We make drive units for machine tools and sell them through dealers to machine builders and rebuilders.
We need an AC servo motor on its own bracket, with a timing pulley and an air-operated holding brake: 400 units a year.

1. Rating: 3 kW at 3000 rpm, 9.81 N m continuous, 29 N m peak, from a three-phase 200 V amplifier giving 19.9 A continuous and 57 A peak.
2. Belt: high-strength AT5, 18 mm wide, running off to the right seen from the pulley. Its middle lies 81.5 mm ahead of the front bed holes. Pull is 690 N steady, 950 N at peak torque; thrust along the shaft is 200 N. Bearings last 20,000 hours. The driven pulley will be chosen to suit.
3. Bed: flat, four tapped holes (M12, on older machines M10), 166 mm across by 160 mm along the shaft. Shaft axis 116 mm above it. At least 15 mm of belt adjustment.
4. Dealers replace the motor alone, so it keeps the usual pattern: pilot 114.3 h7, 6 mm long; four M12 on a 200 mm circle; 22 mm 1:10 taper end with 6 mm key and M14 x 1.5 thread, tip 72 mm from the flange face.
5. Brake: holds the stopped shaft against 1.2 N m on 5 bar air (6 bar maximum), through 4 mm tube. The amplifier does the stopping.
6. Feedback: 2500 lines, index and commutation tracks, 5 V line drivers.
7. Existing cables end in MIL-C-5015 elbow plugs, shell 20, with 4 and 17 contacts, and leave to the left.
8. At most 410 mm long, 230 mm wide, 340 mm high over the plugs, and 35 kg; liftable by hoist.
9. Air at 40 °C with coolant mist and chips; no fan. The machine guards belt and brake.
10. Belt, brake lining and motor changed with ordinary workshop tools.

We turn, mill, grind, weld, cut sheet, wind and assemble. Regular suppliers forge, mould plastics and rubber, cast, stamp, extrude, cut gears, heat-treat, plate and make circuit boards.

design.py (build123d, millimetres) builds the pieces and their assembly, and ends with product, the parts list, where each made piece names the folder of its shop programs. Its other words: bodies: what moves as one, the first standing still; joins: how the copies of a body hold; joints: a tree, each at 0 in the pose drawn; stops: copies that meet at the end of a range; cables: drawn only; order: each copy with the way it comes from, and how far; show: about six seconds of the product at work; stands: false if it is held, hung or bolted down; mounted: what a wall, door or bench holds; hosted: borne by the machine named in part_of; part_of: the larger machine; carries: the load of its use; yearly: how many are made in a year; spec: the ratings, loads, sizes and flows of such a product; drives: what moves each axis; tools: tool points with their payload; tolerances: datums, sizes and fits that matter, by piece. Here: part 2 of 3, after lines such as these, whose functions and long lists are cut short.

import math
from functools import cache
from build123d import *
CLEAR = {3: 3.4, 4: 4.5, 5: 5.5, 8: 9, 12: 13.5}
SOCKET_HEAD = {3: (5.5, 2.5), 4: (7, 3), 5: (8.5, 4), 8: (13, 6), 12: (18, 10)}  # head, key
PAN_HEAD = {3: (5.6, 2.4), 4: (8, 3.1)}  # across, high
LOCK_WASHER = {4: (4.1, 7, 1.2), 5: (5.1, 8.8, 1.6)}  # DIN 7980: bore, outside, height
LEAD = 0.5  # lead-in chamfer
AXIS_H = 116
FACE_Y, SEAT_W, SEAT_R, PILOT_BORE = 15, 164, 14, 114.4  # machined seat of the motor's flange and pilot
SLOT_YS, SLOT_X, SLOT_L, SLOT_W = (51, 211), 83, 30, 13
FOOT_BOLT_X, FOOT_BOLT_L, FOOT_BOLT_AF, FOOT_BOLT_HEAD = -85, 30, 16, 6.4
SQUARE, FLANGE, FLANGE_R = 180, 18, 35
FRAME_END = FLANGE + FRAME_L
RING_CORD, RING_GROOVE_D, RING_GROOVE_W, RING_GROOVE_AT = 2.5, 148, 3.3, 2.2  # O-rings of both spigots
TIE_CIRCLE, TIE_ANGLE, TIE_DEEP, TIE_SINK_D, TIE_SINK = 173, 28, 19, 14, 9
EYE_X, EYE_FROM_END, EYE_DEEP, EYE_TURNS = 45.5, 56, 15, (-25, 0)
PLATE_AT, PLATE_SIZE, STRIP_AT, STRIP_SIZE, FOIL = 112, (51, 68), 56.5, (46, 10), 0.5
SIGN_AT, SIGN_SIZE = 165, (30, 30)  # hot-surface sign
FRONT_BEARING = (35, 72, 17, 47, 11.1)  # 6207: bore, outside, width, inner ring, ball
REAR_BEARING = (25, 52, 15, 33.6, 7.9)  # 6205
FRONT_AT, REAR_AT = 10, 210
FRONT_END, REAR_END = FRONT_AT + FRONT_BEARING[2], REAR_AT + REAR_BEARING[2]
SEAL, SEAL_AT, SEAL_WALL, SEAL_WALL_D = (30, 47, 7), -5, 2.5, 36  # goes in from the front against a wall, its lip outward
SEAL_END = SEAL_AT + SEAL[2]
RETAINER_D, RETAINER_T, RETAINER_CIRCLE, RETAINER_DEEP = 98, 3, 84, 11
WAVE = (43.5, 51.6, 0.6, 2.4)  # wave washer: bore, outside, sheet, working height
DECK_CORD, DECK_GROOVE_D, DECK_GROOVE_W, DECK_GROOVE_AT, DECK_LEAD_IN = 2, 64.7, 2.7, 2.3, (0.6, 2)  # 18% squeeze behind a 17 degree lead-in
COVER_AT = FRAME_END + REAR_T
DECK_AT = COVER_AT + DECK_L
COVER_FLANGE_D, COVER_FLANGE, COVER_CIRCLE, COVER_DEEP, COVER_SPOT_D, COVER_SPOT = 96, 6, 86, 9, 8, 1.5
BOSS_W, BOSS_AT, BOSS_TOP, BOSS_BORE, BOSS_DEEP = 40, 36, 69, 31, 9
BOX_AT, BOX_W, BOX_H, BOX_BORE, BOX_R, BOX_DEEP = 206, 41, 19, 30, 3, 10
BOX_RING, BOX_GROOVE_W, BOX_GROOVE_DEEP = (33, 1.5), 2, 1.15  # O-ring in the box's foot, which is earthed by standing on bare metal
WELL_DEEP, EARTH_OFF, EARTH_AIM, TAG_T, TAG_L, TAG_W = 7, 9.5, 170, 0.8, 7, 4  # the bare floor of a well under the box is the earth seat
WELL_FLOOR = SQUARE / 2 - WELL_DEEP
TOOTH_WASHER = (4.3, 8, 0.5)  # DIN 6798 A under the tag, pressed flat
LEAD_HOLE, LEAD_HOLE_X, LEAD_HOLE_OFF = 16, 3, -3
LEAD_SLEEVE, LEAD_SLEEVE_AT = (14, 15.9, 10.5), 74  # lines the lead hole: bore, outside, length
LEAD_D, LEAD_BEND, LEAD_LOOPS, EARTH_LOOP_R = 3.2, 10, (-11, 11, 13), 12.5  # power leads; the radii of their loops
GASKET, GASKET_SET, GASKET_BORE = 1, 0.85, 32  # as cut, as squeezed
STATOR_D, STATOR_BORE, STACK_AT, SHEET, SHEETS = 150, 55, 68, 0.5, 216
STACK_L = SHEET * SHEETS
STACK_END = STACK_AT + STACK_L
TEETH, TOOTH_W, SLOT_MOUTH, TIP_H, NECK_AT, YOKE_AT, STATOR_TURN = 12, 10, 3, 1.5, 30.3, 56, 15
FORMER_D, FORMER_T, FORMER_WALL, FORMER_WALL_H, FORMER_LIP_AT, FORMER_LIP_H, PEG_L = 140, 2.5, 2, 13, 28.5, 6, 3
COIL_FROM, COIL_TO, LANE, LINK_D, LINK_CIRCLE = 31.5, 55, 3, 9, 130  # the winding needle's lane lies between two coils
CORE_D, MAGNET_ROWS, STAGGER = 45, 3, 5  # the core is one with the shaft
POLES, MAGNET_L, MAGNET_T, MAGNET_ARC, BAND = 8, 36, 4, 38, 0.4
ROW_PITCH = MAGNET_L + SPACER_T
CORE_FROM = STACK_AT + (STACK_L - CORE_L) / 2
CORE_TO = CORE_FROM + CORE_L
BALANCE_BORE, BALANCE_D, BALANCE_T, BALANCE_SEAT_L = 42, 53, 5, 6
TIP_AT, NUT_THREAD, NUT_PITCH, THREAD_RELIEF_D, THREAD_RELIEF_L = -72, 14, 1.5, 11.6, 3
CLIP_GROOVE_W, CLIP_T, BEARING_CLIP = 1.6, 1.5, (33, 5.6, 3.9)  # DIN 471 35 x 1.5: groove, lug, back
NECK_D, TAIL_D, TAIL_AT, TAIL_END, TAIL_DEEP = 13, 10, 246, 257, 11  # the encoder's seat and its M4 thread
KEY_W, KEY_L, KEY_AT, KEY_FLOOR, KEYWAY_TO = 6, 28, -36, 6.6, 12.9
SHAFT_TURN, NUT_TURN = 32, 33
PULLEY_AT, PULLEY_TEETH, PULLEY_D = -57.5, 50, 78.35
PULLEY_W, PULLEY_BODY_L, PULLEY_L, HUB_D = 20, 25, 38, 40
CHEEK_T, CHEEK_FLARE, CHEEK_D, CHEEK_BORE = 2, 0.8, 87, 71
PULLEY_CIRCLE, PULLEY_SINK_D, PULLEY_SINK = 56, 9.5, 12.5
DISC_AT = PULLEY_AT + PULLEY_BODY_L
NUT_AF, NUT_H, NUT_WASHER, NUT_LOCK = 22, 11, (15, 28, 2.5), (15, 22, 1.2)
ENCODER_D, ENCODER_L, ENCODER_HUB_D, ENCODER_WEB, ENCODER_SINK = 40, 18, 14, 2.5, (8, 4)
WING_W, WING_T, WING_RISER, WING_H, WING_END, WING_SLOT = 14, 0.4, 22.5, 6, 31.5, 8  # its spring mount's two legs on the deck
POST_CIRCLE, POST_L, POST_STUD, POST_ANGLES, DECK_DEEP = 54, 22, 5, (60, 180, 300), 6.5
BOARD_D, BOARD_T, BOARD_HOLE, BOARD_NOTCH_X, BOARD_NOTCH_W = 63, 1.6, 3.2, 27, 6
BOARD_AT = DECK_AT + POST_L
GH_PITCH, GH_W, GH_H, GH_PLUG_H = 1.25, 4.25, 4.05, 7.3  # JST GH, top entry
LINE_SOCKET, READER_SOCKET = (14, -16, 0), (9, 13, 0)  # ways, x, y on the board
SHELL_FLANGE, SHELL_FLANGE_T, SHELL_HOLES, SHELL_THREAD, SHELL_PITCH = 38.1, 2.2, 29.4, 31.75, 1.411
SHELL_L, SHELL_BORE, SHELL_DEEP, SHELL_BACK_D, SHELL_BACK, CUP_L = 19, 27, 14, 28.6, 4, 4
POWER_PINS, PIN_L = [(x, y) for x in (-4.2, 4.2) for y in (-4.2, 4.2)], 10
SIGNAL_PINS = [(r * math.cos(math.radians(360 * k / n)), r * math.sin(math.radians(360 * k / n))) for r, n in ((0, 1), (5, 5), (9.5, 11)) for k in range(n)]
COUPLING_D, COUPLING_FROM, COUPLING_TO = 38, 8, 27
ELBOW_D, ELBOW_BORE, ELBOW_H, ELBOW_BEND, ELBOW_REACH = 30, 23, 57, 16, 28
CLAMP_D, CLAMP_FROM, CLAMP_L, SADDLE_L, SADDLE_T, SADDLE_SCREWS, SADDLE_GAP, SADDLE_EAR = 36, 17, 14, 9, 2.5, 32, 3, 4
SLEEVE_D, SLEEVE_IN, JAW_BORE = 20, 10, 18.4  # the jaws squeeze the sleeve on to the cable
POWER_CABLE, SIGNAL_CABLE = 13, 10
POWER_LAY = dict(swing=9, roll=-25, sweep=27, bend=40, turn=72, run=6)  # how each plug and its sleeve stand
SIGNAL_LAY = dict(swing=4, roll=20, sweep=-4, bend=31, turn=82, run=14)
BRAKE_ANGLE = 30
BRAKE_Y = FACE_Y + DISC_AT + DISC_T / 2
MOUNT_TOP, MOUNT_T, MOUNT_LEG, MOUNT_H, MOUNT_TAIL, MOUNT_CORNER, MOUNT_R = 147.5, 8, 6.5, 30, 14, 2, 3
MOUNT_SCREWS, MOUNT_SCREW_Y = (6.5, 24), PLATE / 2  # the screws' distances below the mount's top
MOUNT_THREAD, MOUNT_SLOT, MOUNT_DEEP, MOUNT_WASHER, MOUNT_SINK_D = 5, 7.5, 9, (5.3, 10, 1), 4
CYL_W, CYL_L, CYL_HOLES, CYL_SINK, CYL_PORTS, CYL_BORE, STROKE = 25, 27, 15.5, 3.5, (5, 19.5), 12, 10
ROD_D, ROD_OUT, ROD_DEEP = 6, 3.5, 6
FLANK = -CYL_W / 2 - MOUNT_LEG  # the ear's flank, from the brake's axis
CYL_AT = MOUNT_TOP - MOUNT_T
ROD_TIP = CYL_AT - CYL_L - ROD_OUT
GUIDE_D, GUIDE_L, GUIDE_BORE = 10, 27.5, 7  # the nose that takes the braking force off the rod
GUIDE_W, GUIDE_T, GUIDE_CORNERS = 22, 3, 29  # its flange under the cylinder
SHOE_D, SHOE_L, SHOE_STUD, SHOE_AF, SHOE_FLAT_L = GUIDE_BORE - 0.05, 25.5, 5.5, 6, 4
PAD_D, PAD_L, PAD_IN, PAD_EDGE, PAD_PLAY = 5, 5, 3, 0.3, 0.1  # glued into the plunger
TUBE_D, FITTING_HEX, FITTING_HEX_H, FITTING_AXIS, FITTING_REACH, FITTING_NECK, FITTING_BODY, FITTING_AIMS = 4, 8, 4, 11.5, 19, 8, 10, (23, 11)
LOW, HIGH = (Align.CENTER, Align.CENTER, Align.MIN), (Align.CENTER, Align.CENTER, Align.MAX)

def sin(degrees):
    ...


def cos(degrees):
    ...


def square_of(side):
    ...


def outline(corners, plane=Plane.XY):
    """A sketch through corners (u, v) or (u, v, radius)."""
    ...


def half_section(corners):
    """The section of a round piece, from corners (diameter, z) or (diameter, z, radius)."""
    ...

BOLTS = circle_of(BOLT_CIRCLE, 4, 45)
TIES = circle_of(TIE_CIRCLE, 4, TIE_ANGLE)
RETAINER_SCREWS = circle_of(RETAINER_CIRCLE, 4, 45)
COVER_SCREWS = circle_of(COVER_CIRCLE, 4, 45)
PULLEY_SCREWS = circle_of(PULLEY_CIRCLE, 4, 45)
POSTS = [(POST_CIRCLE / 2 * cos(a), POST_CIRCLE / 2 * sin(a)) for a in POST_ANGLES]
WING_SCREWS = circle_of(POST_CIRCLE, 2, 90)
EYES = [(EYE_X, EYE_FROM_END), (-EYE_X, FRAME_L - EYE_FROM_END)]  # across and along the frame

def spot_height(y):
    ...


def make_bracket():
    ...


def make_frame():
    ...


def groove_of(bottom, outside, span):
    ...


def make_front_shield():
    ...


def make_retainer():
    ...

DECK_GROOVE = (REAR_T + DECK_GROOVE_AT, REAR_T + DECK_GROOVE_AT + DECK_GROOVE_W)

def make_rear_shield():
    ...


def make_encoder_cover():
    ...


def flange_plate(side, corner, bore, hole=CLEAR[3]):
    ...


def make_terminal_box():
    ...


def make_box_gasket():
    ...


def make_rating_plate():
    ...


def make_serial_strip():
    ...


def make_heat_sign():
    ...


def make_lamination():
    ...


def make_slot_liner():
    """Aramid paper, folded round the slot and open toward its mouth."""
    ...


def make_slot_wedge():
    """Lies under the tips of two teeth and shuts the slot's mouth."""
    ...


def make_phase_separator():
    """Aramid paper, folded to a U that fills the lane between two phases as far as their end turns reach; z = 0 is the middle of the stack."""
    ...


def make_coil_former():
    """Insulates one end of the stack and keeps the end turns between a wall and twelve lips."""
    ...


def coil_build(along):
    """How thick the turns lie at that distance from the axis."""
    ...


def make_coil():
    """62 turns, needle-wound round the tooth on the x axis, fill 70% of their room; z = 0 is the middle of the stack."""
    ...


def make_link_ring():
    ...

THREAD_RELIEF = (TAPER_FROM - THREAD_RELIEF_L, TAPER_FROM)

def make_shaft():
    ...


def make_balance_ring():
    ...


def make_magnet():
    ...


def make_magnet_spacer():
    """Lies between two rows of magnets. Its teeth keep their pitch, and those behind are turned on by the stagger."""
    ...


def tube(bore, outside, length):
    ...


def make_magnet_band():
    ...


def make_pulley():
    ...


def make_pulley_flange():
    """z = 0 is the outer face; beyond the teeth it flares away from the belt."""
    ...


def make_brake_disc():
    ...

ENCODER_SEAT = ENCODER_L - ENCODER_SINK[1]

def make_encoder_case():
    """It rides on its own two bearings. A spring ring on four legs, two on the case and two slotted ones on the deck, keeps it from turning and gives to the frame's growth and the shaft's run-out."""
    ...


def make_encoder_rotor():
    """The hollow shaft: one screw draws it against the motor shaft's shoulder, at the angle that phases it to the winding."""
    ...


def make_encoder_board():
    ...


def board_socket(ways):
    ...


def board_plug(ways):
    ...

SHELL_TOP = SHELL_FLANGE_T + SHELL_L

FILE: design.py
def receptacle(pins, pin_d):
    with BuildPart() as shell:
        extrude(flange_plate(SHELL_FLANGE, 3, 1, 3.2), amount=SHELL_FLANGE_T)
        revolve(half_section([(0, -SHELL_BACK), (SHELL_BACK_D, -SHELL_BACK), (SHELL_BACK_D, 1), (SHELL_THREAD, 1), (SHELL_THREAD, SHELL_TOP), (SHELL_BORE, SHELL_TOP),
                              (SHELL_BORE, SHELL_TOP - SHELL_DEEP), (0, SHELL_TOP - SHELL_DEEP)]), Axis.Z)
        with Locations(*[(x, y, -SHELL_BACK - CUP_L) for x, y in pins]):
            Cylinder(pin_d / 2, CUP_L + SHELL_BACK + SHELL_TOP - SHELL_DEEP + PIN_L, align=LOW)
            Cylinder(pin_d / 2 + 0.6, CUP_L, align=LOW)  # solder cups
        with Locations((0, SHELL_BORE / 2, SHELL_TOP)):  # key
            Box(2, 2, SHELL_DEEP, align=HIGH)
    return shell.part


def elbow_plug():
    """The outlet points along +x."""
    floor, rise = SHELL_TOP - SHELL_DEEP, ELBOW_H - ELBOW_BEND
    with BuildPart() as plug:
        with BuildLine(Plane.XZ) as way:
            Line((0, COUPLING_TO + 3), (0, rise))
            JernArc((0, rise), (0, 1), ELBOW_BEND, -90)
            Line((ELBOW_BEND, ELBOW_H), (ELBOW_REACH, ELBOW_H))
        with BuildSketch(Plane.XY.offset(COUPLING_TO + 3)):
            Circle(ELBOW_D / 2)
            Circle(ELBOW_BORE / 2, mode=Mode.SUBTRACT)
        sweep(path=way.line)
        revolve(half_section([(0, floor), (SHELL_BORE - 0.2, floor), (SHELL_BORE - 0.2, SHELL_TOP + 0.1), (ELBOW_D + 1, SHELL_TOP + 0.1), (ELBOW_D + 1, COUPLING_TO - 2), (ELBOW_D - 2, COUPLING_TO - 2),
                              (ELBOW_D - 2, COUPLING_TO + 0.5), (ELBOW_D + 4, COUPLING_TO + 0.5), (ELBOW_D + 4, COUPLING_TO + 3), (0, COUPLING_TO + 3)]), Axis.Z)
    return plug.part


def plug_with_contacts(pins, pin_d, swing):
    """The insert stays keyed to the receptacle while the elbow is swung about it."""
    floor = SHELL_TOP - SHELL_DEEP
    with BuildPart() as plug:
        add(elbow_plug(), rotation=(0, 0, -swing))
        with Locations(*[(x, y, floor) for x, y in pins]):
            Cylinder(pin_d / 2 + 0.02, PIN_L + 1, align=LOW, mode=Mode.SUBTRACT)
        with Locations((0, SHELL_BORE / 2, floor)):
            Box(2.2, 2.2, SHELL_DEEP + 0.05, align=LOW, mode=Mode.SUBTRACT)
    return plug.part


def make_coupling_ring():
    with BuildPart() as ring:
        revolve(half_section([(SHELL_THREAD, COUPLING_FROM), (COUPLING_D - 1, COUPLING_FROM), (COUPLING_D, COUPLING_FROM + 0.5), (COUPLING_D, COUPLING_TO - 1), (COUPLING_D - 2, COUPLING_TO),
                              (ELBOW_D - 1.6, COUPLING_TO), (ELBOW_D - 1.6, COUPLING_TO - 2), (SHELL_THREAD, COUPLING_TO - 2)]), Axis.Z)
        with BuildSketch(Plane.XY.offset(COUPLING_FROM + 8)):  # flutes
            with PolarLocations(COUPLING_D / 2 + 0.7, 24):
                Circle(1.4)
        extrude(amount=COUPLING_TO, mode=Mode.SUBTRACT)
    return ring.part


def saddle_section(side):
    """One half of the cable clamp's jaws, with its two ears."""
    with BuildSketch(Plane.XY.offset(CLAMP_L)) as half:
        Circle(SLEEVE_D / 2 + SADDLE_T)
        Rectangle(SADDLE_SCREWS + SADDLE_L, SADDLE_GAP + 2 * SADDLE_EAR)
        fillet(half.vertices().filter_by(lambda v: abs(v.Y) > 1 and abs(v.X) < SLEEVE_D), 1)
        Circle(JAW_BORE / 2, mode=Mode.SUBTRACT)
        split(bisect_by=Plane.XZ.offset(-side * SADDLE_GAP / 2), keep=Keep.TOP if side < 0 else Keep.BOTTOM)
    return half.sketch


def ear_ends():
    with BuildSketch(Plane.XZ) as ends:
        with Locations((0, CLAMP_L + SADDLE_L / 2)):
            SlotOverall(SADDLE_SCREWS + SADDLE_L, SADDLE_L)
    return ends.sketch


CLAMP_SCREWS = [(side * SADDLE_SCREWS / 2, 0, CLAMP_L + SADDLE_L / 2) for side in (1, -1)]


def jaw(side, hole):
    with BuildPart() as half:
        extrude(saddle_section(side), amount=SADDLE_L, dir=(0, 0, 1))
        extrude(ear_ends(), amount=CLAMP_D, both=True, mode=Mode.INTERSECT)
        with Locations(*CLAMP_SCREWS):
            Cylinder(hole / 2, CLAMP_D, rotation=(90, 0, 0), mode=Mode.SUBTRACT)
    return half.part


def make_cable_clamp():
    """MS3057-12A: a nut on the elbow's outlet, with the fixed jaw. z runs along the cable."""
    inside = ELBOW_REACH - CLAMP_FROM
    with BuildPart() as clamp:
        revolve(half_section([(ELBOW_D, 0), (CLAMP_D - 1.5, 0), (CLAMP_D, 1), (CLAMP_D, CLAMP_L, 1.5), (SLEEVE_D + 0.4, CLAMP_L), (SLEEVE_D + 0.4, inside), (ELBOW_D, inside)]), Axis.Z)
        with BuildSketch():  # ribs for the fingers
            with PolarLocations(CLAMP_D / 2 - 0.4, 8, 22.5):
                Circle(0.9)
        extrude(amount=CLAMP_L - 2)
        add(jaw(-1, 4))
    return clamp.part


def make_clamp_saddle():
    return jaw(1, CLEAR[4])


def sleeve_way(lay):
    """A sleeve's middle line from inside its clamp: straight along z, a bend toward -y, and a straight end."""
    start = CLAMP_L + SADDLE_L + 1
    with BuildLine(Plane.YZ) as way:
        Line((0, start - SADDLE_L - SLEEVE_IN), (0, start))
        JernArc((0, start), (0, 1), lay["bend"], lay["turn"])
        end = (-lay["bend"] * (1 - cos(lay["turn"])), start + lay["bend"] * sin(lay["turn"]))
        Line(end, (end[0] - lay["run"] * sin(lay["turn"]), end[1] + lay["run"] * cos(lay["turn"])))
    return way.wire()


def sleeve(lay, cable):
    way = sleeve_way(lay)
    with BuildPart() as boot:
        with BuildSketch(Plane.XY.offset(CLAMP_L + 1 - SLEEVE_IN)):
            Circle(SLEEVE_D / 2)
            Circle(cable / 2 + 0.1, mode=Mode.SUBTRACT)
        sweep(path=way)
    return boot.part


def make_earth_tag():
    with BuildPart() as tag:
        with BuildSketch():
            Circle(4)
            Rectangle(TAG_L, TAG_W, align=(Align.MIN, Align.CENTER))
            Circle(4.3 / 2, mode=Mode.SUBTRACT)
        extrude(amount=TAG_T)
        with Locations((TAG_L, 0, 0)):
            Box(TAG_T, TAG_W, TAG_W, align=(Align.MIN, Align.CENTER, Align.MIN))
    return tag.part


# ================================================================ air brake: z runs out from the shaft, y rearward
def make_cylinder_mount():
    """z = 0 is its top; the z axis is the cylinder's."""
    half = CYL_W / 2
    with BuildPart() as mount:
        with BuildSketch():
            with Locations((FLANK, 0)):
                Rectangle(half - FLANK, CYL_W, align=(Align.MIN, Align.CENTER))
        extrude(amount=-MOUNT_T)
        chamfer(mount.edges().filter_by(Axis.Z).group_by(Axis.X)[-1], MOUNT_CORNER)
        with Locations((FLANK, -half, 0)):
            Box(MOUNT_LEG, CYL_W + MOUNT_TAIL, MOUNT_H, align=(Align.MIN, Align.MIN, Align.MAX))
        fillet(mount.edges().filter_by(Axis.Z).sort_by_distance((-half, half, -MOUNT_T / 2))[0], MOUNT_R)
        with Locations(*square_of(CYL_HOLES)):
            CounterSinkHole(3 / 2, MOUNT_SINK_D / 2, MOUNT_T, 90)
        with BuildSketch(Plane.YZ.offset(FLANK)):  # the slots set the shoe's gap
            with Locations(*[(MOUNT_SCREW_Y - BRAKE_Y, -below) for below in MOUNT_SCREWS]):
                SlotOverall(MOUNT_SLOT, CLEAR[MOUNT_THREAD], rotation=90)
        extrude(amount=MOUNT_LEG, mode=Mode.SUBTRACT)
    return mount.part


PISTON_FROM, PISTON_L = 4, 5


def make_cylinder_body():
    """z = 0 is its rear face, the rod comes out at -z and the ports face -y."""
    with BuildPart() as body:
        with BuildSketch():
            chamfer(Rectangle(CYL_W, CYL_W).vertices(), MOUNT_CORNER)
            with Locations(*square_of(CYL_HOLES)):
                Circle(CLEAR[3] / 2, mode=Mode.SUBTRACT)
            with Locations((0, CYL_W / 2), (CYL_W / 2, 0)):  # grooves for sensors
                RectangleRounded(4, 4, 1, mode=Mode.SUBTRACT)
        extrude(amount=-CYL_L)
        with Locations(*[(x, y, -CYL_L) for x, y in square_of(CYL_HOLES)]):
            Cylinder(6.5 / 2, CYL_SINK, align=LOW, mode=Mode.SUBTRACT)
        chamber = PISTON_FROM + PISTON_L + STROKE
        revolve(half_section([(0, -PISTON_FROM + 1.5), (ROD_D + 2, -PISTON_FROM + 1.5), (ROD_D + 2, -PISTON_FROM), (CYL_BORE, -PISTON_FROM), (CYL_BORE, -chamber), (ROD_D + 3, -chamber),
                              (ROD_D + 3, -chamber - 1.5), (ROD_D + 0.06, -chamber - 1.5), (ROD_D + 0.06, -CYL_L), (0, -CYL_L)]), Axis.Z, mode=Mode.SUBTRACT)
        for port, to in zip(CYL_PORTS, (PISTON_FROM - 0.7, chamber + 0.7)):
            with Locations(Location((0, -CYL_W / 2, -port), (90, 0, 0))):
                Cylinder(5 / 2, 4.5, align=HIGH, mode=Mode.SUBTRACT)
            with Locations(Location((0, -CYL_W / 2 + 4, -to), (90, 0, 0))):
                Cylinder(0.6, CYL_W / 2 - 7.3, align=HIGH, mode=Mode.SUBTRACT)
    return body.part


def make_cylinder_rod():
    tip = -CYL_L - ROD_OUT
    with BuildPart() as rod:
        revolve(half_section([(0, -PISTON_FROM), (CYL_BORE - 0.06, -PISTON_FROM), (CYL_BORE - 0.06, -PISTON_FROM - PISTON_L), (ROD_D, -PISTON_FROM - PISTON_L), (ROD_D, tip), (3, tip), (3, tip + ROD_DEEP), (0, tip + ROD_DEEP)]), Axis.Z)
        with Locations((ROD_D - 0.5, 0, tip), (0.5 - ROD_D, 0, tip)):  # spanner flats
            Box(ROD_D, ROD_D, ROD_OUT - 0.5, align=LOW, mode=Mode.SUBTRACT)
    return rod.part


GUIDE_NOSE = [(GUIDE_D - 2 * LEAD, -GUIDE_L), (GUIDE_D, LEAD - GUIDE_L), (GUIDE_D, -GUIDE_T), (GUIDE_CORNERS, -GUIDE_T)]


def make_plunger_guide():
    """z = 0 lies on the cylinder's end, under its four screws. The plunger centres it before they are tightened."""
    with BuildPart() as guide:
        revolve(half_section([(GUIDE_BORE, -GUIDE_L), *GUIDE_NOSE, (GUIDE_CORNERS, 0), (GUIDE_BORE + 2 * LEAD, 0), (GUIDE_BORE, -LEAD)]), Axis.Z)
        Box(GUIDE_W, GUIDE_W, GUIDE_L, align=HIGH, mode=Mode.INTERSECT)
        with Locations(*square_of(CYL_HOLES)):
            Hole(CLEAR[3] / 2, GUIDE_T)
    return guide.part


SHOE = [(2.2, SHOE_STUD), (3, SHOE_STUD - 0.4), (3, 0), (SHOE_D - 0.6, 0), (SHOE_D, -0.3), (SHOE_D, -SHOE_L)]
SHOE_RELIEF_D, SHOE_RELIEF = 2.3, (0, 2)


def make_brake_plunger():
    with BuildPart() as plunger:
        revolve(half_section([(0, SHOE_STUD), *SHOE, (PAD_D, -SHOE_L), (PAD_D, PAD_IN - SHOE_L), (0, PAD_IN - SHOE_L)]), Axis.Z)
        revolve(groove_of(SHOE_RELIEF_D, 3, SHOE_RELIEF), Axis.Z, mode=Mode.SUBTRACT)
        with Locations((SHOE_AF, 0, 0), (-SHOE_AF, 0, 0)):  # spanner flats
            Box(SHOE_AF, SHOE_D, SHOE_FLAT_L, align=HIGH, mode=Mode.SUBTRACT)
    return plunger.part


def make_brake_pad():
    with BuildPart() as pad:
        Cylinder((PAD_D - PAD_PLAY) / 2, PAD_L, align=HIGH)
        chamfer(pad.edges().filter_by(GeomType.CIRCLE).sort_by(Axis.Z)[-1], PAD_EDGE)
    return pad.part


def make_fitting_stud():
    with BuildPart() as stud:
        with BuildSketch():
            RegularPolygon(FITTING_HEX / 2, 6, major_radius=False)
        extrude(amount=FITTING_HEX_H)
        Cylinder(5 / 2, 4, align=HIGH)
        Cylinder(2.25, FITTING_HEX_H + 4, align=LOW)
        Cylinder(1.25, 40, mode=Mode.SUBTRACT)
    return stud.part


def make_fitting_body():
    """The tube goes in from +x."""
    collar = FITTING_REACH - 2
    with BuildPart() as body:
        with Locations((0, 0, FITTING_HEX_H + 0.1)):
            Cylinder(FITTING_NECK / 2, FITTING_AXIS - FITTING_HEX_H - 0.1, align=LOW)
        with Locations((0, 0, FITTING_AXIS)):
            Sphere(FITTING_NECK / 2 + 0.2)
        with BuildSketch(Plane.XZ):
            with Locations((0, FITTING_AXIS)):
                Polygon((0, 0), (FITTING_REACH, 0), (FITTING_REACH, FITTING_BODY / 2 - 0.2), (collar + 1, FITTING_BODY / 2 - 0.2), (collar + 1, 3.2), (collar, 3.2), (collar, FITTING_BODY / 2),
                        (9, FITTING_BODY / 2), (8, FITTING_NECK / 2 - 0.1), (0, FITTING_NECK / 2 - 0.1), align=None)
        revolve(axis=Axis((0, 0, FITTING_AXIS), (1, 0, 0)))
        with Locations((0, 0, FITTING_HEX_H)):
            Cylinder(2.25, 4.1, align=LOW, mode=Mode.SUBTRACT)
            Cylinder(1.25, FITTING_AXIS - FITTING_HEX_H + 1.5, align=LOW, mode=Mode.SUBTRACT)
        with Locations(Location((0, 0, FITTING_AXIS), (0, 90, 0))):
            Cylinder(1.1, FITTING_REACH, align=LOW, mode=Mode.SUBTRACT)
        with Locations(Location((5, 0, FITTING_AXIS), (0, 90, 0))):
            Cylinder(TUBE_D / 2 + 0.1, FITTING_REACH, align=LOW, mode=Mode.SUBTRACT)
    return body.part


# ================================================================ standard parts
@cache
def socket_screw(d, length):
    head, key = SOCKET_HEAD[d]
    tip = min(0.12 * d, 0.6)
    with BuildPart() as screw:
        revolve(half_section([(0, -length), (d - 2 * tip, -length), (d, tip - length), (d, 0), (head, 0), (head, 0.9 * d), (head - 0.18 * d, d), (0, d)]), Axis.Z)
        with BuildSketch(Plane.XY.offset(d)):
            RegularPolygon(key / 2, 6, major_radius=False)
        extrude(amount=-0.55 * d, mode=Mode.SUBTRACT)
    return screw.part


@cache
def pan_screw(d, length):
    head, high = PAN_HEAD[d]
    tip = 0.12 * d
    with BuildPart() as screw:
        revolve(half_section([(0, -length), (d - 2 * tip, -length), (d, tip - length), (d, 0), (head, 0), (head, high, 0.55 * high), (0, high)]), Axis.Z)
        with BuildSketch(Plane.XY.offset(high)):
            Rectangle(d, 0.22 * d)
            Rectangle(0.22 * d, d)
        extrude(amount=-0.6 * high, mode=Mode.SUBTRACT)
    return screw.part


def make_foot_bolt():
    corners = FOOT_BOLT_AF / cos(30) + 0.1
    with BuildPart() as bolt:
        revolve(half_section([(0, -FOOT_BOLT_L), (10 - 1.2, -FOOT_BOLT_L), (10, 0.6 - FOOT_BOLT_L), (10, 0), (corners, 0), (corners, FOOT_BOLT_HEAD - 0.9), (FOOT_BOLT_AF - 0.5, FOOT_BOLT_HEAD),
                              (0, FOOT_BOLT_HEAD)]), Axis.Z)
        with BuildSketch():
            RegularPolygon(FOOT_BOLT_AF / 2, 6, major_radius=False)
        extrude(amount=FOOT_BOLT_L, both=True, mode=Mode.INTERSECT)
    return bolt.part


def make_shaft_nut():
    corners = NUT_AF / cos(30)
    with BuildPart() as nut:
        revolve(half_section([(NUT_THREAD + 1, 0), (NUT_AF - 0.5, 0), (corners + 0.1, 1.1), (corners + 0.1, NUT_H - 1.1), (NUT_AF - 0.5, NUT_H), (NUT_THREAD + 1, NUT_H),
                              (NUT_THREAD, NUT_H - 0.5), (NUT_THREAD, 0.5)]), Axis.Z)
        with BuildSketch():
            RegularPolygon(NUT_AF / 2, 6, major_radius=False)
        extrude(amount=NUT_H, mode=Mode.INTERSECT)
    return nut.part


def make_standoff():
    with BuildPart() as post:
        with BuildSketch():
            RegularPolygon(5.5 / 2, 6, major_radius=False, rotation=30)
        extrude(amount=POST_L)
        Cylinder(3 / 2, POST_STUD, align=HIGH)
        with Locations((0, 0, POST_L)):
            Cylinder(3 / 2, 7, align=HIGH, mode=Mode.SUBTRACT)
    return post.part


def make_key():
    with BuildPart() as key:
        with BuildSketch():
            SlotOverall(KEY_L, KEY_W)
        extrude(amount=KEY_W)
        chamfer(key.faces().sort_by(Axis.Z)[0].edges() + key.faces().sort_by(Axis.Z)[-1].edges(), 0.3)
    return key.part


def make_eye_bolt():
    with BuildPart() as bolt:
        revolve(half_section([(0, -13), (6.5, -13), (8, -12.25), (8, 0), (16, 0), (16, 5, 1), (9, 6), (0, 6)]), Axis.Z)
        with Locations(Location((0, 0, 17), (90, 0, 0))):
            Torus(13.2, 3.2)
    return bolt.part


def inner_ring(bearing):
    bore, outside, wide, land, ball = bearing
    with BuildPart() as ring:
        add(tube(bore, land, wide))
        with Locations((0, 0, wide / 2)):
            Torus((bore + outside) / 4, ball / 2 + 0.05, mode=Mode.SUBTRACT)
    return ring.part


def outer_ring(bearing):
    """With its shields."""
    bore, outside, wide, inner, ball = bearing
    land, lip = outside - (inner - bore), inner + 0.2
    half = [(land, 1.5), (lip, 1.5), (lip, 0.3), (land, 0.3), (land, 0), (outside - 1, 0), (outside, 0.5)]
    with BuildPart() as ring:
        revolve(half_section(half + [(d, wide - z) for d, z in half[::-1]]), Axis.Z)
        with Locations((0, 0, wide / 2)):
            Torus((bore + outside) / 4, ball / 2)
    return ring.part


def make_shaft_seal():
    r, room, wide = SEAL[0] / 2, (SEAL[1] - SEAL[0]) / 2, SEAL[2]
    case = [(0.93, 0), (1, 0.1), (1, 0.9), (0.93, 1), (0.76, 1), (0.72, 0.95), (0.72, 0.28)]
    lip = [(0.3, 0.28), (0.25, 0.42), (0.3, 0.56), (0.3, 0.76), (0.36, 0.8), (0.36, 0.88), (0.3, 0.95), (0.23, 0.95), (0, 0.72), (0.205, 0.28), (0.22, 0)]
    with BuildPart() as seal:
        revolve(outline([(r + a * room, b * wide) for a, b in case] + [(r + a * wide, b * wide) for a, b in lip], Plane.XZ), Axis.Z)
    return seal.part


def make_wave_washer():
    bore, outside, sheet, high = WAVE
    rise = (high - sheet) / 2
    inner, outer = (Edge.make_spline([(d / 2 * cos(a), d / 2 * sin(a), rise + rise * cos(3 * a)) for a in range(0, 360, 10)], periodic=True) for d in (bore, outside))
    with BuildPart() as washer:
        extrude(Face.make_surface_from_curves(inner, outer), amount=sheet, dir=(0, 0, 1))
    return washer.part


def circlip(groove, lug, back):
    inner, gap = groove / 2, 5
    with BuildPart() as ring:
        with BuildSketch():
            with Locations((0, 0.2 * back)):
                Circle(inner + 0.8 * back)
            with Locations((-gap, -0.6 * inner), (gap, -0.6 * inner)):
                Rectangle(gap, inner + lug, align=(Align.CENTER, Align.MAX))
            Circle(inner + lug, mode=Mode.INTERSECT)
            Circle(inner, mode=Mode.SUBTRACT)
            Rectangle(gap, inner + 2 * lug, align=(Align.CENTER, Align.MAX), mode=Mode.SUBTRACT)
            with Locations((-gap, -inner - 2.4), (gap, -inner - 2.4)):
                Circle(1.25, mode=Mode.SUBTRACT)
        extrude(amount=CLIP_T)
    return ring.part


def o_ring(bore, cord):
    with BuildPart() as ring:
        Torus((bore + cord) / 2, cord / 2)
    return ring.part


# ================================================================ places
MOTOR = Plane((0, FACE_Y, AXIS_H), x_dir=(-1, 0, 0), z_dir=(0, 1, 0)).location
BRAKE = Location((0, BRAKE_Y, AXIS_H), (0, -BRAKE_ANGLE, 0))
FLIP = Rot(180, 0, 0)


def station(z, turn=0.0):
    return MOTOR * Pos(0, 0, z) * Rot(0, 0, turn)


def rotor(z, turn=0.0):
    return station(z, SHAFT_TURN + turn)


def stator(z, turn=0.0):
    return station(z, STATOR_TURN + turn)


def above(z, height, x=0.0):
    """Upright on the motor's top, at a station and a height over the axis."""
    return MOTOR * Location((x, height, z), (-90, 0, 0))


BOX = above(BOX_AT, SQUARE / 2)
POWER = BOX * Pos(0, 0, BOX_H + GASKET_SET)
SIGNAL = above(COVER_AT + BOSS_AT, BOSS_TOP + GASKET_SET)
UNDER = Pos(0, 0, -(GASKET + GASKET_SET) / 2)
CYLINDER = BRAKE * Pos(0, 0, CYL_AT)
EARTH = above(BOX_AT + EARTH_OFF, WELL_FLOOR)
TAG = EARTH * Pos(0, 0, TOOTH_WASHER[2]) * Rot(0, 0, EARTH_AIM)
TILES = [(row, pole) for row in range(MAGNET_ROWS) for pole in range(POLES)]


def row_at(row, along=0.0, turn=0.0):
    return rotor(CORE_FROM + row * ROW_PITCH + along, row * STAGGER + turn)


def slot_at(z, k):
    return stator(z, (k + 0.5) * 360 / TEETH)


def outlet(base, lay):
    """A plug's cable clamp: z along the cable, y up."""
    return base * Rot(0, 0, -lay["swing"]) * Pos(CLAMP_FROM, 0, ELBOW_H) * Plane.YZ.location


def clamp_at(base, lay):
    return outlet(base, lay) * Rot(0, 0, lay["roll"])


def sleeve_at(base, lay):
    return outlet(base, lay) * Rot(0, 0, -lay["sweep"])


def fitting_at(port):
    return CYLINDER * Location((0, -CYL_W / 2, -CYL_PORTS[port]), (90, 0, 0))


def elbow_at(port):
    return fitting_at(port) * Rot(0, 0, -90 - BRAKE_ANGLE - FITTING_AIMS[port])


PLUGS = ((POWER, POWER_LAY), (SIGNAL, SIGNAL_LAY))
MOUNT_SEATS = [BRAKE * Location((-CYL_W / 2, MOUNT_SCREW_Y - BRAKE_Y, MOUNT_TOP - below), (0, 90, 0)) for below in MOUNT_SCREWS]
RETAINER_SEATS = [station(FRONT_END + RETAINER_T) * Pos(x, y) for x, y in RETAINER_SCREWS]
DISC_SEATS = [rotor(PULLEY_AT + PULLEY_SINK) * Pos(x, y) * FLIP for x, y in PULLEY_SCREWS]
ON_MOUNT_WASHERS = [seat * Pos(0, 0, MOUNT_WASHER[2]) for seat in MOUNT_SEATS]
BOARD_TOP = station(BOARD_AT + BOARD_T)

if __name__ == "__main__":
    lamination, liner, coil, former = make_lamination(), make_slot_liner(), make_coil(), make_coil_former()
    wedge, separator = make_slot_wedge(), make_phase_separator()
    north, south, spacer, balance_ring, cheek = make_magnet(), make_magnet(), make_magnet_spacer(), make_balance_ring(), make_pulley_flange()
    gasket, eye_bolt, standoff, frame_ring = make_box_gasket(), make_eye_bolt(), make_standoff(), o_ring(RING_GROOVE_D, RING_CORD)
    coupling, clamp, saddle, stud, elbow = make_coupling_ring(), make_cable_clamp(), make_clamp_saddle(), make_fitting_stud(), make_fitting_body()
    mount_washer, lock_washer, locked = tube(*MOUNT_WASHER), tube(*LOCK_WASHER[5]), Pos(0, 0, LOCK_WASHER[5][2])
    assembly = Compound(children=[
        Location() * make_bracket(),  # Bracket-1
        Pos(FOOT_BOLT_X, SLOT_YS[0], spot_height(SLOT_YS[0])) * tube(10.5, 20, 2),  # Foot washer-1
        Pos(FOOT_BOLT_X, SLOT_YS[0], FOOT_BOLT_L) * make_foot_bolt(),  # Foot bolt-1
        station(0) * make_front_shield(),  # Front shield-1
        station(FLANGE) * make_frame(),  # Frame-1
        station(FRAME_END) * make_rear_shield(),  # Rear shield-1
        station(COVER_AT) * make_encoder_cover(),  # Encoder cover-1
        *[station(FLANGE) * Pos(x, y) * socket_screw(12, 30) for x, y in BOLTS],  # Motor screw
        *[station(TIE_SINK) * Pos(x, y) * FLIP * socket_screw(8, 25) for x, y in TIES],  # Shield screw

        *[station(COVER_AT) * Pos(x, y) * socket_screw(8, 25) for x, y in TIES],  # Shield screw
        *[station(COVER_AT + COVER_FLANGE) * Pos(x, y) * socket_screw(4, 12) for x, y in COVER_SCREWS],  # Cover screw
        *[station(z + way * (RING_GROOVE_AT + RING_GROOVE_W / 2)) * frame_ring for z, way in ((FLANGE, 1), (FRAME_END, -1))],  # Frame O-ring
        station(FRAME_END + sum(DECK_GROOVE) / 2) * o_ring(DECK_GROOVE_D, DECK_CORD),  # Cover O-ring-1
        *[above(FLANGE + z, SQUARE / 2, x) * Rot(0, 0, 90 + turn) * eye_bolt for (x, z), turn in zip(EYES, EYE_TURNS)],  # Eye bolt
        above(PLATE_AT, SQUARE / 2) * make_rating_plate(),  # Rating plate-1
        above(STRIP_AT, SQUARE / 2) * make_serial_strip(),  # Serial strip-1
        above(SIGN_AT, SQUARE / 2) * make_heat_sign(),  # Heat sign-1
        station(SEAL_END) * FLIP * make_shaft_seal(),  # Shaft seal-1
        station(FRONT_AT) * outer_ring(FRONT_BEARING),  # Front bearing outer-1
        station(FRONT_AT) * inner_ring(FRONT_BEARING),  # Front bearing inner-1
        station(REAR_AT) * outer_ring(REAR_BEARING),  # Rear bearing outer-1
        station(REAR_AT) * inner_ring(REAR_BEARING),  # Rear bearing inner-1
        station(REAR_END) * make_wave_washer(),  # Wave washer-1
        station(FRONT_END) * make_retainer(),  # Retainer-1
        *[seat * lock_washer for seat in RETAINER_SEATS + DISC_SEATS + ON_MOUNT_WASHERS],  # Lock washer
        *[seat * locked * socket_screw(5, 12) for seat in RETAINER_SEATS],  # Retainer screw
        *[stator(STACK_AT + k * SHEET) * lamination for k in range(SHEETS)],  # Lamination
        *[slot_at(STACK_AT, k) * liner for k in range(TEETH)],  # Slot liner
        *[slot_at(STACK_AT, k) * wedge for k in range(TEETH)],  # Slot wedge
        *[slot_at(STACK_AT + STACK_L / 2, k) * separator for k in range(TEETH)],  # Phase separator
        *[place * former for place in (stator(STACK_AT) * FLIP, stator(STACK_END))],  # Coil former
        *[stator(STACK_AT + STACK_L / 2, k * 360 / TEETH) * coil for k in range(TEETH)],  # Coil
        stator(STACK_END + FORMER_T + LINK_D / 2) * make_link_ring(),  # Link ring-1
        rotor(0) * make_shaft(),  # Shaft-1
        rotor(FRONT_AT - CLIP_T) * circlip(*BEARING_CLIP),  # Bearing circlip-1
        *[row_at(row, turn=pole * 360 / POLES) * north for row, pole in TILES[0::2]],  # North magnet
        *[row_at(row, turn=pole * 360 / POLES) * south for row, pole in TILES[1::2]],  # South magnet
        *[row_at(row, MAGNET_L) * spacer for row in range(MAGNET_ROWS - 1)],  # Magnet spacer
        rotor(CORE_FROM) * make_magnet_band(),  # Magnet band-1
        *[rotor(z) * balance_ring for z in (CORE_FROM - BALANCE_T, CORE_TO)],  # Balance ring
        rotor(KEY_AT) * Location((KEY_FLOOR, 0, 0), (0, 90, 0)) * make_key(),  # Key-1
        rotor(PULLEY_AT) * make_pulley(),  # Pulley-1
        *[place * cheek for place in (rotor(PULLEY_AT), rotor(PULLEY_AT + 2 * CHEEK_T + PULLEY_W) * FLIP)],  # Pulley flange
        rotor(DISC_AT) * make_brake_disc(),  # Brake disc-1
        *[seat * locked * socket_screw(5, 20) for seat in DISC_SEATS],  # Disc screw
        rotor(PULLEY_AT) * FLIP * tube(*NUT_WASHER),  # Shaft washer-1
        rotor(PULLEY_AT - NUT_WASHER[2]) * FLIP * tube(*NUT_LOCK),  # Nut lock washer-1
        station(PULLEY_AT - NUT_WASHER[2] - NUT_LOCK[2], NUT_TURN) * FLIP * make_shaft_nut(),  # Shaft nut-1
        station(TAIL_AT) * make_encoder_case(),  # Encoder case-1
        rotor(TAIL_AT) * make_encoder_rotor(),  # Encoder rotor-1
        rotor(TAIL_AT + ENCODER_SEAT) * socket_screw(4, 12),  # Hub screw-1
        *[station(DECK_AT + WING_T) * Pos(x, y) * pan_screw(3, 6) for x, y in WING_SCREWS],  # Wing screw
        *[station(DECK_AT) * Pos(x, y) * standoff for x, y in POSTS],  # Standoff
        station(BOARD_AT) * make_encoder_board(),  # Encoder board-1
        *[BOARD_TOP * Pos(x, y) * pan_screw(3, 6) for x, y in POSTS],  # Board screw
        BOARD_TOP * Pos(*LINE_SOCKET[1:]) * board_socket(LINE_SOCKET[0]),  # Line socket-1
        BOARD_TOP * Pos(*LINE_SOCKET[1:]) * board_plug(LINE_SOCKET[0]),  # Line plug-1
        BOARD_TOP * Pos(*READER_SOCKET[1:]) * board_socket(READER_SOCKET[0]),  # Reader socket-1
        BOARD_TOP * Pos(*READER_SOCKET[1:]) * board_plug(READER_SOCKET[0]),  # Reader plug-1
        EARTH * tube(*TOOTH_WASHER),  # Earth tooth washer-1
        TAG * make_earth_tag(),  # Earth tag-1
        TAG * Pos(0, 0, TAG_T) * tube(*LOCK_WASHER[4]),  # Earth lock washer-1
        TAG * Pos(0, 0, TAG_T + LOCK_WASHER[4][2]) * pan_screw(4, 10),  # Earth screw-1
        above(BOX_AT + LEAD_HOLE_OFF, LEAD_SLEEVE_AT, LEAD_HOLE_X) * tube(*LEAD_SLEEVE),  # Lead sleeve-1
        BOX * make_terminal_box(),  # Terminal box-1
        BOX * Pos(0, 0, BOX_GROOVE_DEEP / 2) * o_ring(*BOX_RING),  # Box O-ring-1
        *[place * UNDER * gasket for place in (POWER, SIGNAL)],  # Gasket
        POWER * receptacle(POWER_PINS, 2.4),  # Power receptacle-1
        SIGNAL * receptacle(SIGNAL_PINS, 1.6),  # Encoder receptacle-1
        *[POWER * Pos(x, y, SHELL_FLANGE_T) * pan_screw(3, 30) for x, y in square_of(SHELL_HOLES)],  # Box screw
        *[SIGNAL * Pos(x, y, SHELL_FLANGE_T) * pan_screw(3, 10) for x, y in square_of(SHELL_HOLES)],  # Receptacle screw
        POWER * plug_with_contacts(POWER_PINS, 2.4, POWER_LAY["swing"]),  # Power plug-1
        SIGNAL * plug_with_contacts(SIGNAL_PINS, 1.6, SIGNAL_LAY["swing"]),  # Encoder plug-1
        POWER * coupling,  # Power coupling ring-1
        SIGNAL * coupling,  # Encoder coupling ring-1
        *[clamp_at(*plug) * clamp for plug in PLUGS],  # Cable clamp
        *[clamp_at(*plug) * saddle for plug in PLUGS],  # Clamp saddle
        *[clamp_at(*plug) * Location((x, SADDLE_GAP / 2 + SADDLE_EAR, z), (-90, 0, 0)) * pan_screw(4, 16) for plug in PLUGS for x, _, z in CLAMP_SCREWS],  # Clamp screw
        sleeve_at(POWER, POWER_LAY) * sleeve(POWER_LAY, POWER_CABLE),  # Power sleeve-1
        sleeve_at(SIGNAL, SIGNAL_LAY) * sleeve(SIGNAL_LAY, SIGNAL_CABLE),  # Encoder sleeve-1
        BRAKE * Pos(0, 0, MOUNT_TOP) * make_cylinder_mount(),  # Cylinder mount-1
        *[seat * mount_washer for seat in MOUNT_SEATS],  # Mount washer
        *[seat * locked * socket_screw(MOUNT_THREAD, 16) for seat in ON_MOUNT_WASHERS],  # Mount screw
        CYLINDER * make_cylinder_body(),  # Cylinder body-1
        CYLINDER * make_cylinder_rod(),  # Cylinder rod-1
        CYLINDER * Pos(0, 0, -CYL_L) * make_plunger_guide(),  # Plunger guide-1
        *[CYLINDER * Pos(x, y, -CYL_L - GUIDE_T) * FLIP * socket_screw(3, 35) for x, y in square_of(CYL_HOLES)],  # Cylinder screw
        BRAKE * Pos(0, 0, ROD_TIP) * make_brake_plunger(),  # Brake plunger-1
        BRAKE * Pos(0, 0, ROD_TIP - SHOE_L + PAD_IN) * make_brake_pad(),  # Brake pad-1
        *[fitting_at(port) * stud for port in (0, 1)],  # Elbow stud
        *[elbow_at(port) * elbow for port in (0, 1)],  # Elbow body
    ])


# ================================================================ the product
def copies(name, count, first=1):
    return [f"{name}-{k}" for k in range(first, first + count)]


def thread(male, d, pitch, start, end):
    return {"male": male, "d": d, "pitch": pitch, "from": list(start), "to": list(end)}


def world(place, point=(0, 0, 0)):
    return [round(v, 2) for v in (place * Pos(*point)).position]


def way(place, direction=(0, 0, 1)):
    return [round(v, 4) for v in (place * Pos(*direction)).position - place.position]


def through(place, *points):
    """Points of a cable, each with its direction, given in a piece's coordinates."""
    return [["stator", world(place, point), way(place, Vector(direction).normalized())] for point, direction in points]


def hanging(start, points):
    """A free cable: it leaves start and runs smoothly through the points."""
    line = [Vector(start[-1][1]), *map(Vector, points)]
    ways = [(line[min(k + 1, len(line) - 1)] - line[k - 1]).normalized() for k in range(1, len(line))]
    return start + [["stator", list(point), [round(v, 3) for v in direction]] for point, direction in zip(points, ways)]


def out_of_plug(base, lay):
    line = sleeve_way(lay)
    inside = through(base, ((0, 0, COUPLING_TO + 3), (0, 0, 1)))
    return inside + through(sleeve_at(base, lay), *[(tuple(line @ t), tuple(line % t)) for t in [k / 8 for k in range(9)]])


def out_of_elbow(port):
    return through(elbow_at(port), ((5, 0, FITTING_AXIS), (1, 0, 0)), ((FITTING_REACH + 4, 0, FITTING_AXIS), (1, 0, 0)))


def coil_tail(tooth, side):
    """From a coil's end turn over the former's wall into the link ring."""
    start, face = COIL_TO - 2, STACK_L / 2 + FORMER_T
    top = face + FORMER_WALL_H + 3
    return through(stator(STACK_AT + STACK_L / 2, tooth * 360 / TEETH), ((start, 3 * side, face + coil_build(start) - 0.5), (0, 0, 1)),
                   (((start + LINK_CIRCLE / 2) / 2, 3 * side, top), (1, 0, 0)), ((LINK_CIRCLE / 2, 3 * side, face + LINK_D - 0.5), (0, 0, -1)))


def phase_lead(x, y, loop):
    """From the link ring through the frame's lead sleeve to a solder cup. Its loop behind the winding lets the receptacle be lifted 45 for soldering."""
    aside, ahead = (middle + 0.7 * (pin - middle) for middle, pin in ((LEAD_HOLE_X, x), (-LEAD_HOLE_OFF, y)))
    across, z = aside + 2 * loop, BOX_AT - ahead
    high = math.sqrt((LINK_CIRCLE / 2) ** 2 - across**2)
    low = high - LEAD_BEND
    return [*through(MOTOR, *[((across, high, along), (0, 0, 1)) for along in (STACK_END + FORMER_T + LINK_D - 1, z - LEAD_BEND)],
                     ((across, low, z), (0, -1, 0)), ((aside + loop, low - abs(loop), z), (-loop, 0, 0)),
                     *[((aside, rise, z), (0, 1, 0)) for rise in (low, LEAD_SLEEVE_AT, LEAD_SLEEVE_AT + LEAD_SLEEVE[2])]),
            *through(POWER, ((x, y, -SHELL_BACK - CUP_L), (0, 0, 1)))]


def earth_lead():
    """From its cup once round the inside of the box to the tag. It has more slack than the phases, and so is the last to tear."""
    cups, tag = -SHELL_BACK - CUP_L, TOOTH_WASHER[2] + TAG_W / 2 - WELL_DEEP - BOX_H - GASKET_SET
    start, end, steps = cups - LEAD_BEND, tag + LEAD_D / 2, 5
    turn = [((EARTH_LOOP_R * cos(a), EARTH_LOOP_R * sin(a), start + (end - start) * k / steps), (-sin(a), cos(a), -0.1)) for k, a in enumerate(range(-50, 201, 50))]
    return through(POWER, ((*POWER_PINS[0], cups), (0, 0, -1)), *turn) + through(TAG, ((TAG_L + TAG_T, 0, TAG_W / 2), (-1, 0, 0)))


def encoder_lead():
    """From the encoder's side through the board's notch to its plug."""
    notch, plug = BOARD_NOTCH_X + 2.5, BOARD_T + GH_PLUG_H
    side = TAIL_AT + ENCODER_L / 2 - BOARD_AT
    return through(station(BOARD_AT), ((ENCODER_D / 2, 0, side), (1, 0, 0)), ((notch, 0, side + notch - ENCODER_D / 2), (0, 0, 1)), ((notch, 0, plug), (0, 0, 1)),
                   (((notch + READER_SOCKET[1]) / 2, 0, plug + 8.2), (-1, 0, 0)), ((*READER_SOCKET[1:], plug), (0, 0, -1)))


def encoder_harness():
    """From the line plug to the receptacle's cups, with a loop that lets the cover be lifted and the plug be pulled."""
    start = through(BOARD_TOP, ((*LINE_SOCKET[1:], GH_PLUG_H), (0, 0, 1)))
    loop = [world(BOARD_TOP, point) for point in ((-13, -12, 18), (3, -21, 18.5), (21, -3, 20), (11, 17, 17), (2, 35, 9))]
    return hanging(start, loop) + through(SIGNAL, ((0, 0, -SHELL_BACK - CUP_L), (0, 0, 1)))


def made(folder, material, finish, **more):
    return {"folder": folder, "material": material, "finish": finish, **more}


def bought(name, material, finish, grams, **more):
    return {"bought": name, "material": material, "finish": finish, "grams": grams, **more}


def screw(name, finish="blackened steel"):
    return {"bought": name, "finish": finish}


BLACK, OLIVE, YELLOW_ZINC = "#17181b paint", "#474d3f paint", "#9c8f55 paint"
CYLINDER_NAME = "compact air cylinder 12 x 10, double acting, ports M5, rod thread M3, 10 bar"
FITTING_NAME = "miniature push-in elbow M5, 4 mm tube, swivelling, 10 bar"
POWER_PLUG, SIGNAL_PLUG = "elbow plug MS3108B20-4S, 4 sockets, 23 A 500 V", "elbow plug MS3108B20-29S, 17 sockets, 13 A"
MAGNET_NAME = "arc magnet R26.5 x r22.5 x 36, 38 degrees, samarium cobalt Sm2Co17, Br 1.1 T, radially magnetised, {} pole outside"
ENCODER_NAME = "hollow-shaft encoder 40 x 18, bore 10, own bearings and spring-ring mount for 0.6 of end float, 2500 lines, A B Z U V W for 8 poles, open collector, 5 V 0.2 W, to 110 C"
FRONT_BEARING_NAME, REAR_BEARING_NAME = "ball bearing 6207-2Z C3, 35 x 72 x 17, motor grease", "ball bearing 6205-2Z C3, 25 x 52 x 15, motor grease"
CLAMP_NAME = "cable clamp MS3057-12A"
SHELL_THREADS = [thread(True, SHELL_THREAD, SHELL_PITCH, (0, 0, SHELL_TOP), (0, 0, COUPLING_FROM - 3))]
RING_THREADS = [thread(False, SHELL_THREAD, SHELL_PITCH, (0, 0, COUPLING_FROM), (0, 0, COUPLING_TO - 3))]


def outlet_thread(lay):
    return [thread(True, ELBOW_D, SHELL_PITCH, *[(r * cos(lay["swing"]), -r * sin(lay["swing"]), ELBOW_H) for r in (ELBOW_REACH, CLAMP_FROM)])]


REARWARD, FORWARD, UP, DOWN = [0, 1, 0], [0, -1, 0], [0, 0, 1], [0, 0, -1]
OUTWARD, INWARD, SIDEWAYS = way(BRAKE), way(BRAKE, (0, 0, -1)), way(BRAKE, (1, 0, 0))
LAMINATIONS, LINERS, COILS = copies("Lamination", SHEETS), copies("Slot liner", TEETH), copies("Coil", TEETH)
WEDGES, SEPARATORS, SPACERS = copies("Slot wedge", TEETH), copies("Phase separator", TEETH), copies("Magnet spacer", MAGNET_ROWS - 1)
MAGNETS = [f"{('North', 'South')[k % 2]} magnet-{k // 2 + 1}" for k in range(len(TILES))]


def put(what, direction=None, travel=30, **more):
    return {"put": [what] if isinstance(what, str) else what, **({"from": direction, "travel": travel} if direction else {}), **more}


def tile_steps(*rows):
    return [put(tile, way(row_at(row, turn=pole * 360 / POLES + MAGNET_ARC / 2), (1, 0, 0)), 20) for tile, (row, pole) in zip(MAGNETS, TILES) if row in rows]


def plug_steps(k, name, base, lay):
    along, over = way(clamp_at(base, lay)), way(clamp_at(base, lay), (0, 1, 0))
    return [put([f"{name} plug-1", f"{name} coupling ring-1"], UP, 30), put(f"Cable clamp-{k}", along, 20), put(f"{name} sleeve-1", in_place="threaded"),
            put(f"Clamp saddle-{k}", over, 25), put(copies("Clamp screw", 2, 2 * k - 1), over, 25)]


product = {
    "name": "3 kW AC servo motor on a cast bracket, with timing pulley and air holding brake",
    "yearly": 400,
    "part_of": "machine tool",
    "pieces": {
        "Bracket": made("bracket", "aluminium A356", "#b5ad9c paint"),
        "Front shield": made("front_shield", "cast iron", BLACK),
        "Frame": made("frame", "aluminium 6063-T6", BLACK),
        "Rear shield": made("rear_shield", "cast iron", BLACK),
        "Encoder cover": made("encoder_cover", "aluminium A356", BLACK),
        "Terminal box": made("terminal_box", "aluminium 6061-T6", BLACK),
        "Gasket": made("gasket", "rubber NBR", "black rubber"),
        "Rating plate": made("rating_plate", "aluminium 1050-H14", "aluminium"),
        "Serial strip": made("serial_strip", "aluminium 1050-H14", "aluminium"),
        "Retainer": made("retainer", "mild steel S235", "zinc steel"),
        "Lamination": made("lamination", "electrical steel M400-50A", "steel"),
        "Coil former": made("coil_former", "PBT-GF30 V0", "#d8c98e plastic"),
        "Shaft": made("shaft", "steel C45", "bright steel", threads=[thread(True, NUT_THREAD, NUT_PITCH, (0, 0, TIP_AT), (0, 0, THREAD_RELIEF[0]))]),
        "Magnet spacer": made("magnet_spacer", "PBT-GF30 V0", "#d8c98e plastic"),
        "Balance ring": made("balance_ring", "brass C360", "brass"),
        "Pulley": made("pulley", "steel C45", "blackened steel"),
        "Pulley flange": made("pulley_flange", "steel C45", "blackened steel"),
        "Brake disc": made("brake_disc", "steel C45", "blackened steel"),
        "Encoder board": made("encoder_board", "FR4", "green plastic"),
        "Cylinder mount": made("cylinder_mount", "mild steel S235", "blackened steel"),
        "Brake plunger": made("brake_plunger", "free-cutting steel 11SMnPb30", "blackened steel", threads=[thread(True, 3, 0.5, (0, 0, SHOE_STUD), (0, 0, SHOE_RELIEF[1]))]),
        "Plunger guide": made("plunger_guide", "phosphor bronze", BLACK),
        "Brake pad": made("brake_pad", "phenolic laminate", "#4a3020 plastic"),
        "Slot liner": bought("slot liner, aramid paper 0.25, class F, creased", "aramid paper", "#e8e0c4 plastic", 2),
        "Phase separator": bought("phase separator, aramid paper 0.25, class F, folded", "aramid paper", "#e8e0c4 plastic", 1.7),
        "Slot wedge": bought("slot wedge strip 5.6 x 1.5, glass epoxy, class F, cut to length", "glass fibre", "#c9b77a plastic", 1.5),
        "Coil": bought("motor winding: enamelled copper wire 1.06, class F, 62 turns, 200 V 5 A", "copper", "copper", 131),
        "Link ring": bought("winding links U, V, W and star point: copper wire 3.5 mm2 in glass sleeving, laced, 200 V 20 A", "copper", "#30302c plastic", 60),
        "Magnet band": bought("glass banding tape with epoxy, 0.4 thick, wound on", "glass fibre", "#c9b77a plastic", 13),
        "Lead sleeve": bought("insulating sleeve 14 x 16, silicone-coated glass fibre, class H, cut to length", "glass fibre", "#e8e0c4 plastic", 1.3),
        "North magnet": bought(MAGNET_NAME.format("north"), "samarium cobalt", "nickel", 19),
        "South magnet": bought(MAGNET_NAME.format("south"), "samarium cobalt", "nickel", 19),
        "Front bearing outer": bought(FRONT_BEARING_NAME, "bearing steel", "bright steel", 200),
        "Front bearing inner": bought(FRONT_BEARING_NAME, "bearing steel", "bright steel", 90),
        "Rear bearing outer": bought(REAR_BEARING_NAME, "bearing steel", "bright steel", 88),
        "Rear bearing inner": bought(REAR_BEARING_NAME, "bearing steel", "bright steel", 40),
        "Wave washer": bought("wave spring washer for bearing 6205, 51.6 x 43.5 x 0.6, 100 N", "spring steel", "bright steel", 2.85, flexible=True),
        "Bearing circlip": bought("shaft circlip DIN 471 35 x 1.5, groove 33 x 1.6", "spring steel", "blackened spring steel", 4.1, flexible=True),
        "Shaft seal": bought("rotary shaft seal 30 x 47 x 7, type A, fkm", "rubber FKM", "black rubber", 15.8),
        "Frame O-ring": {"bought": "ORING 148x2.5"},
        "Cover O-ring": {"bought": "ORING 64.5x2"},  # goes in greased
        "Box O-ring": {"bought": "ORING 33x1.5"},
        "Key": bought("parallel key DIN6885 A 6 x 6 x 28, steel C45", "steel C45", "bright steel", 7.55),
        "Shaft nut": bought("hexagon nut JIS B1181 M14x1.5, 22 across flats", "steel", YELLOW_ZINC, 22, threads=[thread(False, NUT_THREAD, NUT_PITCH, (0, 0, 0), (0, 0, NUT_H))]),
        "Shaft washer": screw("ISO7089 M14"),
        "Nut lock washer": bought("serrated safety washer M14, 15 x 22 x 1.2", "spring steel", "blackened spring steel", 1.9),
        "Eye bolt": bought("lifting eye bolt M8, eye 20, 80 kg, forged steel", "forged steel C15E", BLACK, 33, threads=[thread(True, 8, 1.25, (0, 0, -13), (0, 0, 0))]),
        "Heat sign": bought("hot-surface warning sign ISO 7010 W017, 30 x 30 x 0.5, aluminium, self-adhesive, to 120 C", "aluminium", "#f2c200 paint", 1.2),
        "Encoder case": bought(ENCODER_NAME, "aluminium", "black paint", 40),
        "Encoder rotor": bought(ENCODER_NAME, "stainless steel", "stainless steel", 15),
        "Standoff": bought("male-female hexagon standoff M3 x 22 + 5, 5.5 across flats, brass", "brass", "brass", 4.7,
                           threads=[thread(True, 3, 0.5, (0, 0, 0), (0, 0, -POST_STUD)), thread(False, 3, 0.5, (0, 0, POST_L), (0, 0, POST_L - 7))]),
        "Line socket": bought("board socket JST GH BM14B, 14 ways, 1 A", "PA9T", "white plastic", 0.4),
        "Line plug": bought("plug JST GHR-14V, 14 ways, 1 A", "PBT", "white plastic", 0.3),
        "Reader socket": bought("board socket JST GH BM09B, 9 ways, 1 A", "PA9T", "white plastic", 0.3),
        "Reader plug": bought("plug JST GHR-09V, 9 ways, 1 A", "PBT", "white plastic", 0.2),
        "Earth tag": bought("earth solder tag M4, angled, tinned copper", "copper", "tin", 0.5),
        "Power receptacle": bought("receptacle MS3102A20-4P, 4 pins, 23 A 500 V", "aluminium", OLIVE, 38, threads=SHELL_THREADS),
        "Encoder receptacle": bought("receptacle MS3102A20-29P, 17 pins, 13 A", "aluminium", OLIVE, 38, threads=SHELL_THREADS),
        "Power plug": bought(POWER_PLUG, "aluminium", OLIVE, 70, threads=outlet_thread(POWER_LAY)),
        "Power coupling ring": bought(POWER_PLUG, "aluminium", OLIVE, 17, threads=RING_THREADS),
        "Encoder plug": bought(SIGNAL_PLUG, "aluminium", OLIVE, 70, threads=outlet_thread(SIGNAL_LAY)),
        "Encoder coupling ring": bought(SIGNAL_PLUG, "aluminium", OLIVE, 17, threads=RING_THREADS),
        "Cable clamp": bought(CLAMP_NAME, "aluminium", OLIVE, 20, threads=[thread(False, ELBOW_D, SHELL_PITCH, (0, 0, 0), (0, 0, ELBOW_REACH - CLAMP_FROM)),
                              *[thread(False, 4, 0.7, (x, -SADDLE_GAP / 2, z), (x, -SADDLE_GAP / 2 - SADDLE_EAR, z)) for x, _, z in CLAMP_SCREWS]]),
        "Clamp saddle": bought("saddle of " + CLAMP_NAME, "aluminium", OLIVE, 4),
        "Power sleeve": bought("rubber sleeve 13 x 20, chloroprene, cut to length", "rubber CR", "#202426 plastic", 17),
        "Encoder sleeve": bought("rubber sleeve 10 x 20, chloroprene, cut to length", "rubber CR", "#202426 plastic", 22),
        "Cylinder body": bought(CYLINDER_NAME, "aluminium", "#4b463c paint", 36, threads=[thread(False, 5, 0.8, (0, -CYL_W / 2, -port), (0, 4.5 - CYL_W / 2, -port)) for port in CYL_PORTS]),
        "Cylinder rod": bought(CYLINDER_NAME, "stainless steel", "stainless steel", 7, threads=[thread(False, 3, 0.5, (0, 0, -CYL_L - ROD_OUT), (0, 0, ROD_DEEP - CYL_L - ROD_OUT))]),
        "Elbow stud": bought(FITTING_NAME, "brass", "nickel", 2.5, threads=[thread(True, 5, 0.8, (0, 0, 0), (0, 0, -4))]),
        "Elbow body": bought(FITTING_NAME, "pbt", "black plastic", 2.2),
        # Screws without a lock washer go in with thread locker; the shaft nut is drawn to 40 N m.
        # The motor screws are drawn to 40 N m and no more: 17 kN each, where the bracket's threads bear 38.
        "Motor screw": screw("ISO4762 M12x30"),
        "Shield screw": screw("ISO4762 M8x25"),
        "Cover screw": screw("ISO4762 M4x12"),
        "Retainer screw": screw("ISO4762 M5x12"),
        "Disc screw": screw("ISO4762 M5x20"),
        "Hub screw": screw("ISO4762 M4x12"),
        "Wing screw": screw("ISO7045 M3x6", "zinc steel"),
        "Board screw": screw("ISO7045 M3x6", "zinc steel"),
        "Earth screw": screw("ISO7045 M4x10", "zinc steel"),
        "Box screw": screw("ISO7045 M3x30"),
        "Receptacle screw": screw("ISO7045 M3x10"),
        "Clamp screw": screw("ISO7045 M4x16", OLIVE),
        "Cylinder screw": screw("ISO4762 M3x35"),
        "Mount screw": screw("ISO4762 M5x16", "steel"),
        "Mount washer": screw("ISO7089 M5", "zinc steel"),
        "Lock washer": bought("spring lock washer M5, DIN 7980, square section, 5.1 x 8.8 x 1.6", "zinc steel", "zinc steel", 0.4),
        "Earth lock washer": bought("spring lock washer M4, DIN 7980, square section, 4.1 x 7 x 1.2", "zinc steel", "zinc steel", 0.19),
        "Earth tooth washer": bought("serrated lock washer M4, DIN 6798 A, 4.3 x 8 x 0.5", "zinc steel", "zinc steel", 0.14),
        "Foot washer": screw("ISO7089 M10"),
        "Foot bolt": {**screw("ISO4017 M10x30", YELLOW_ZINC), "hosted": True},  # into the machine's bed, at 20 N m and no more
    },
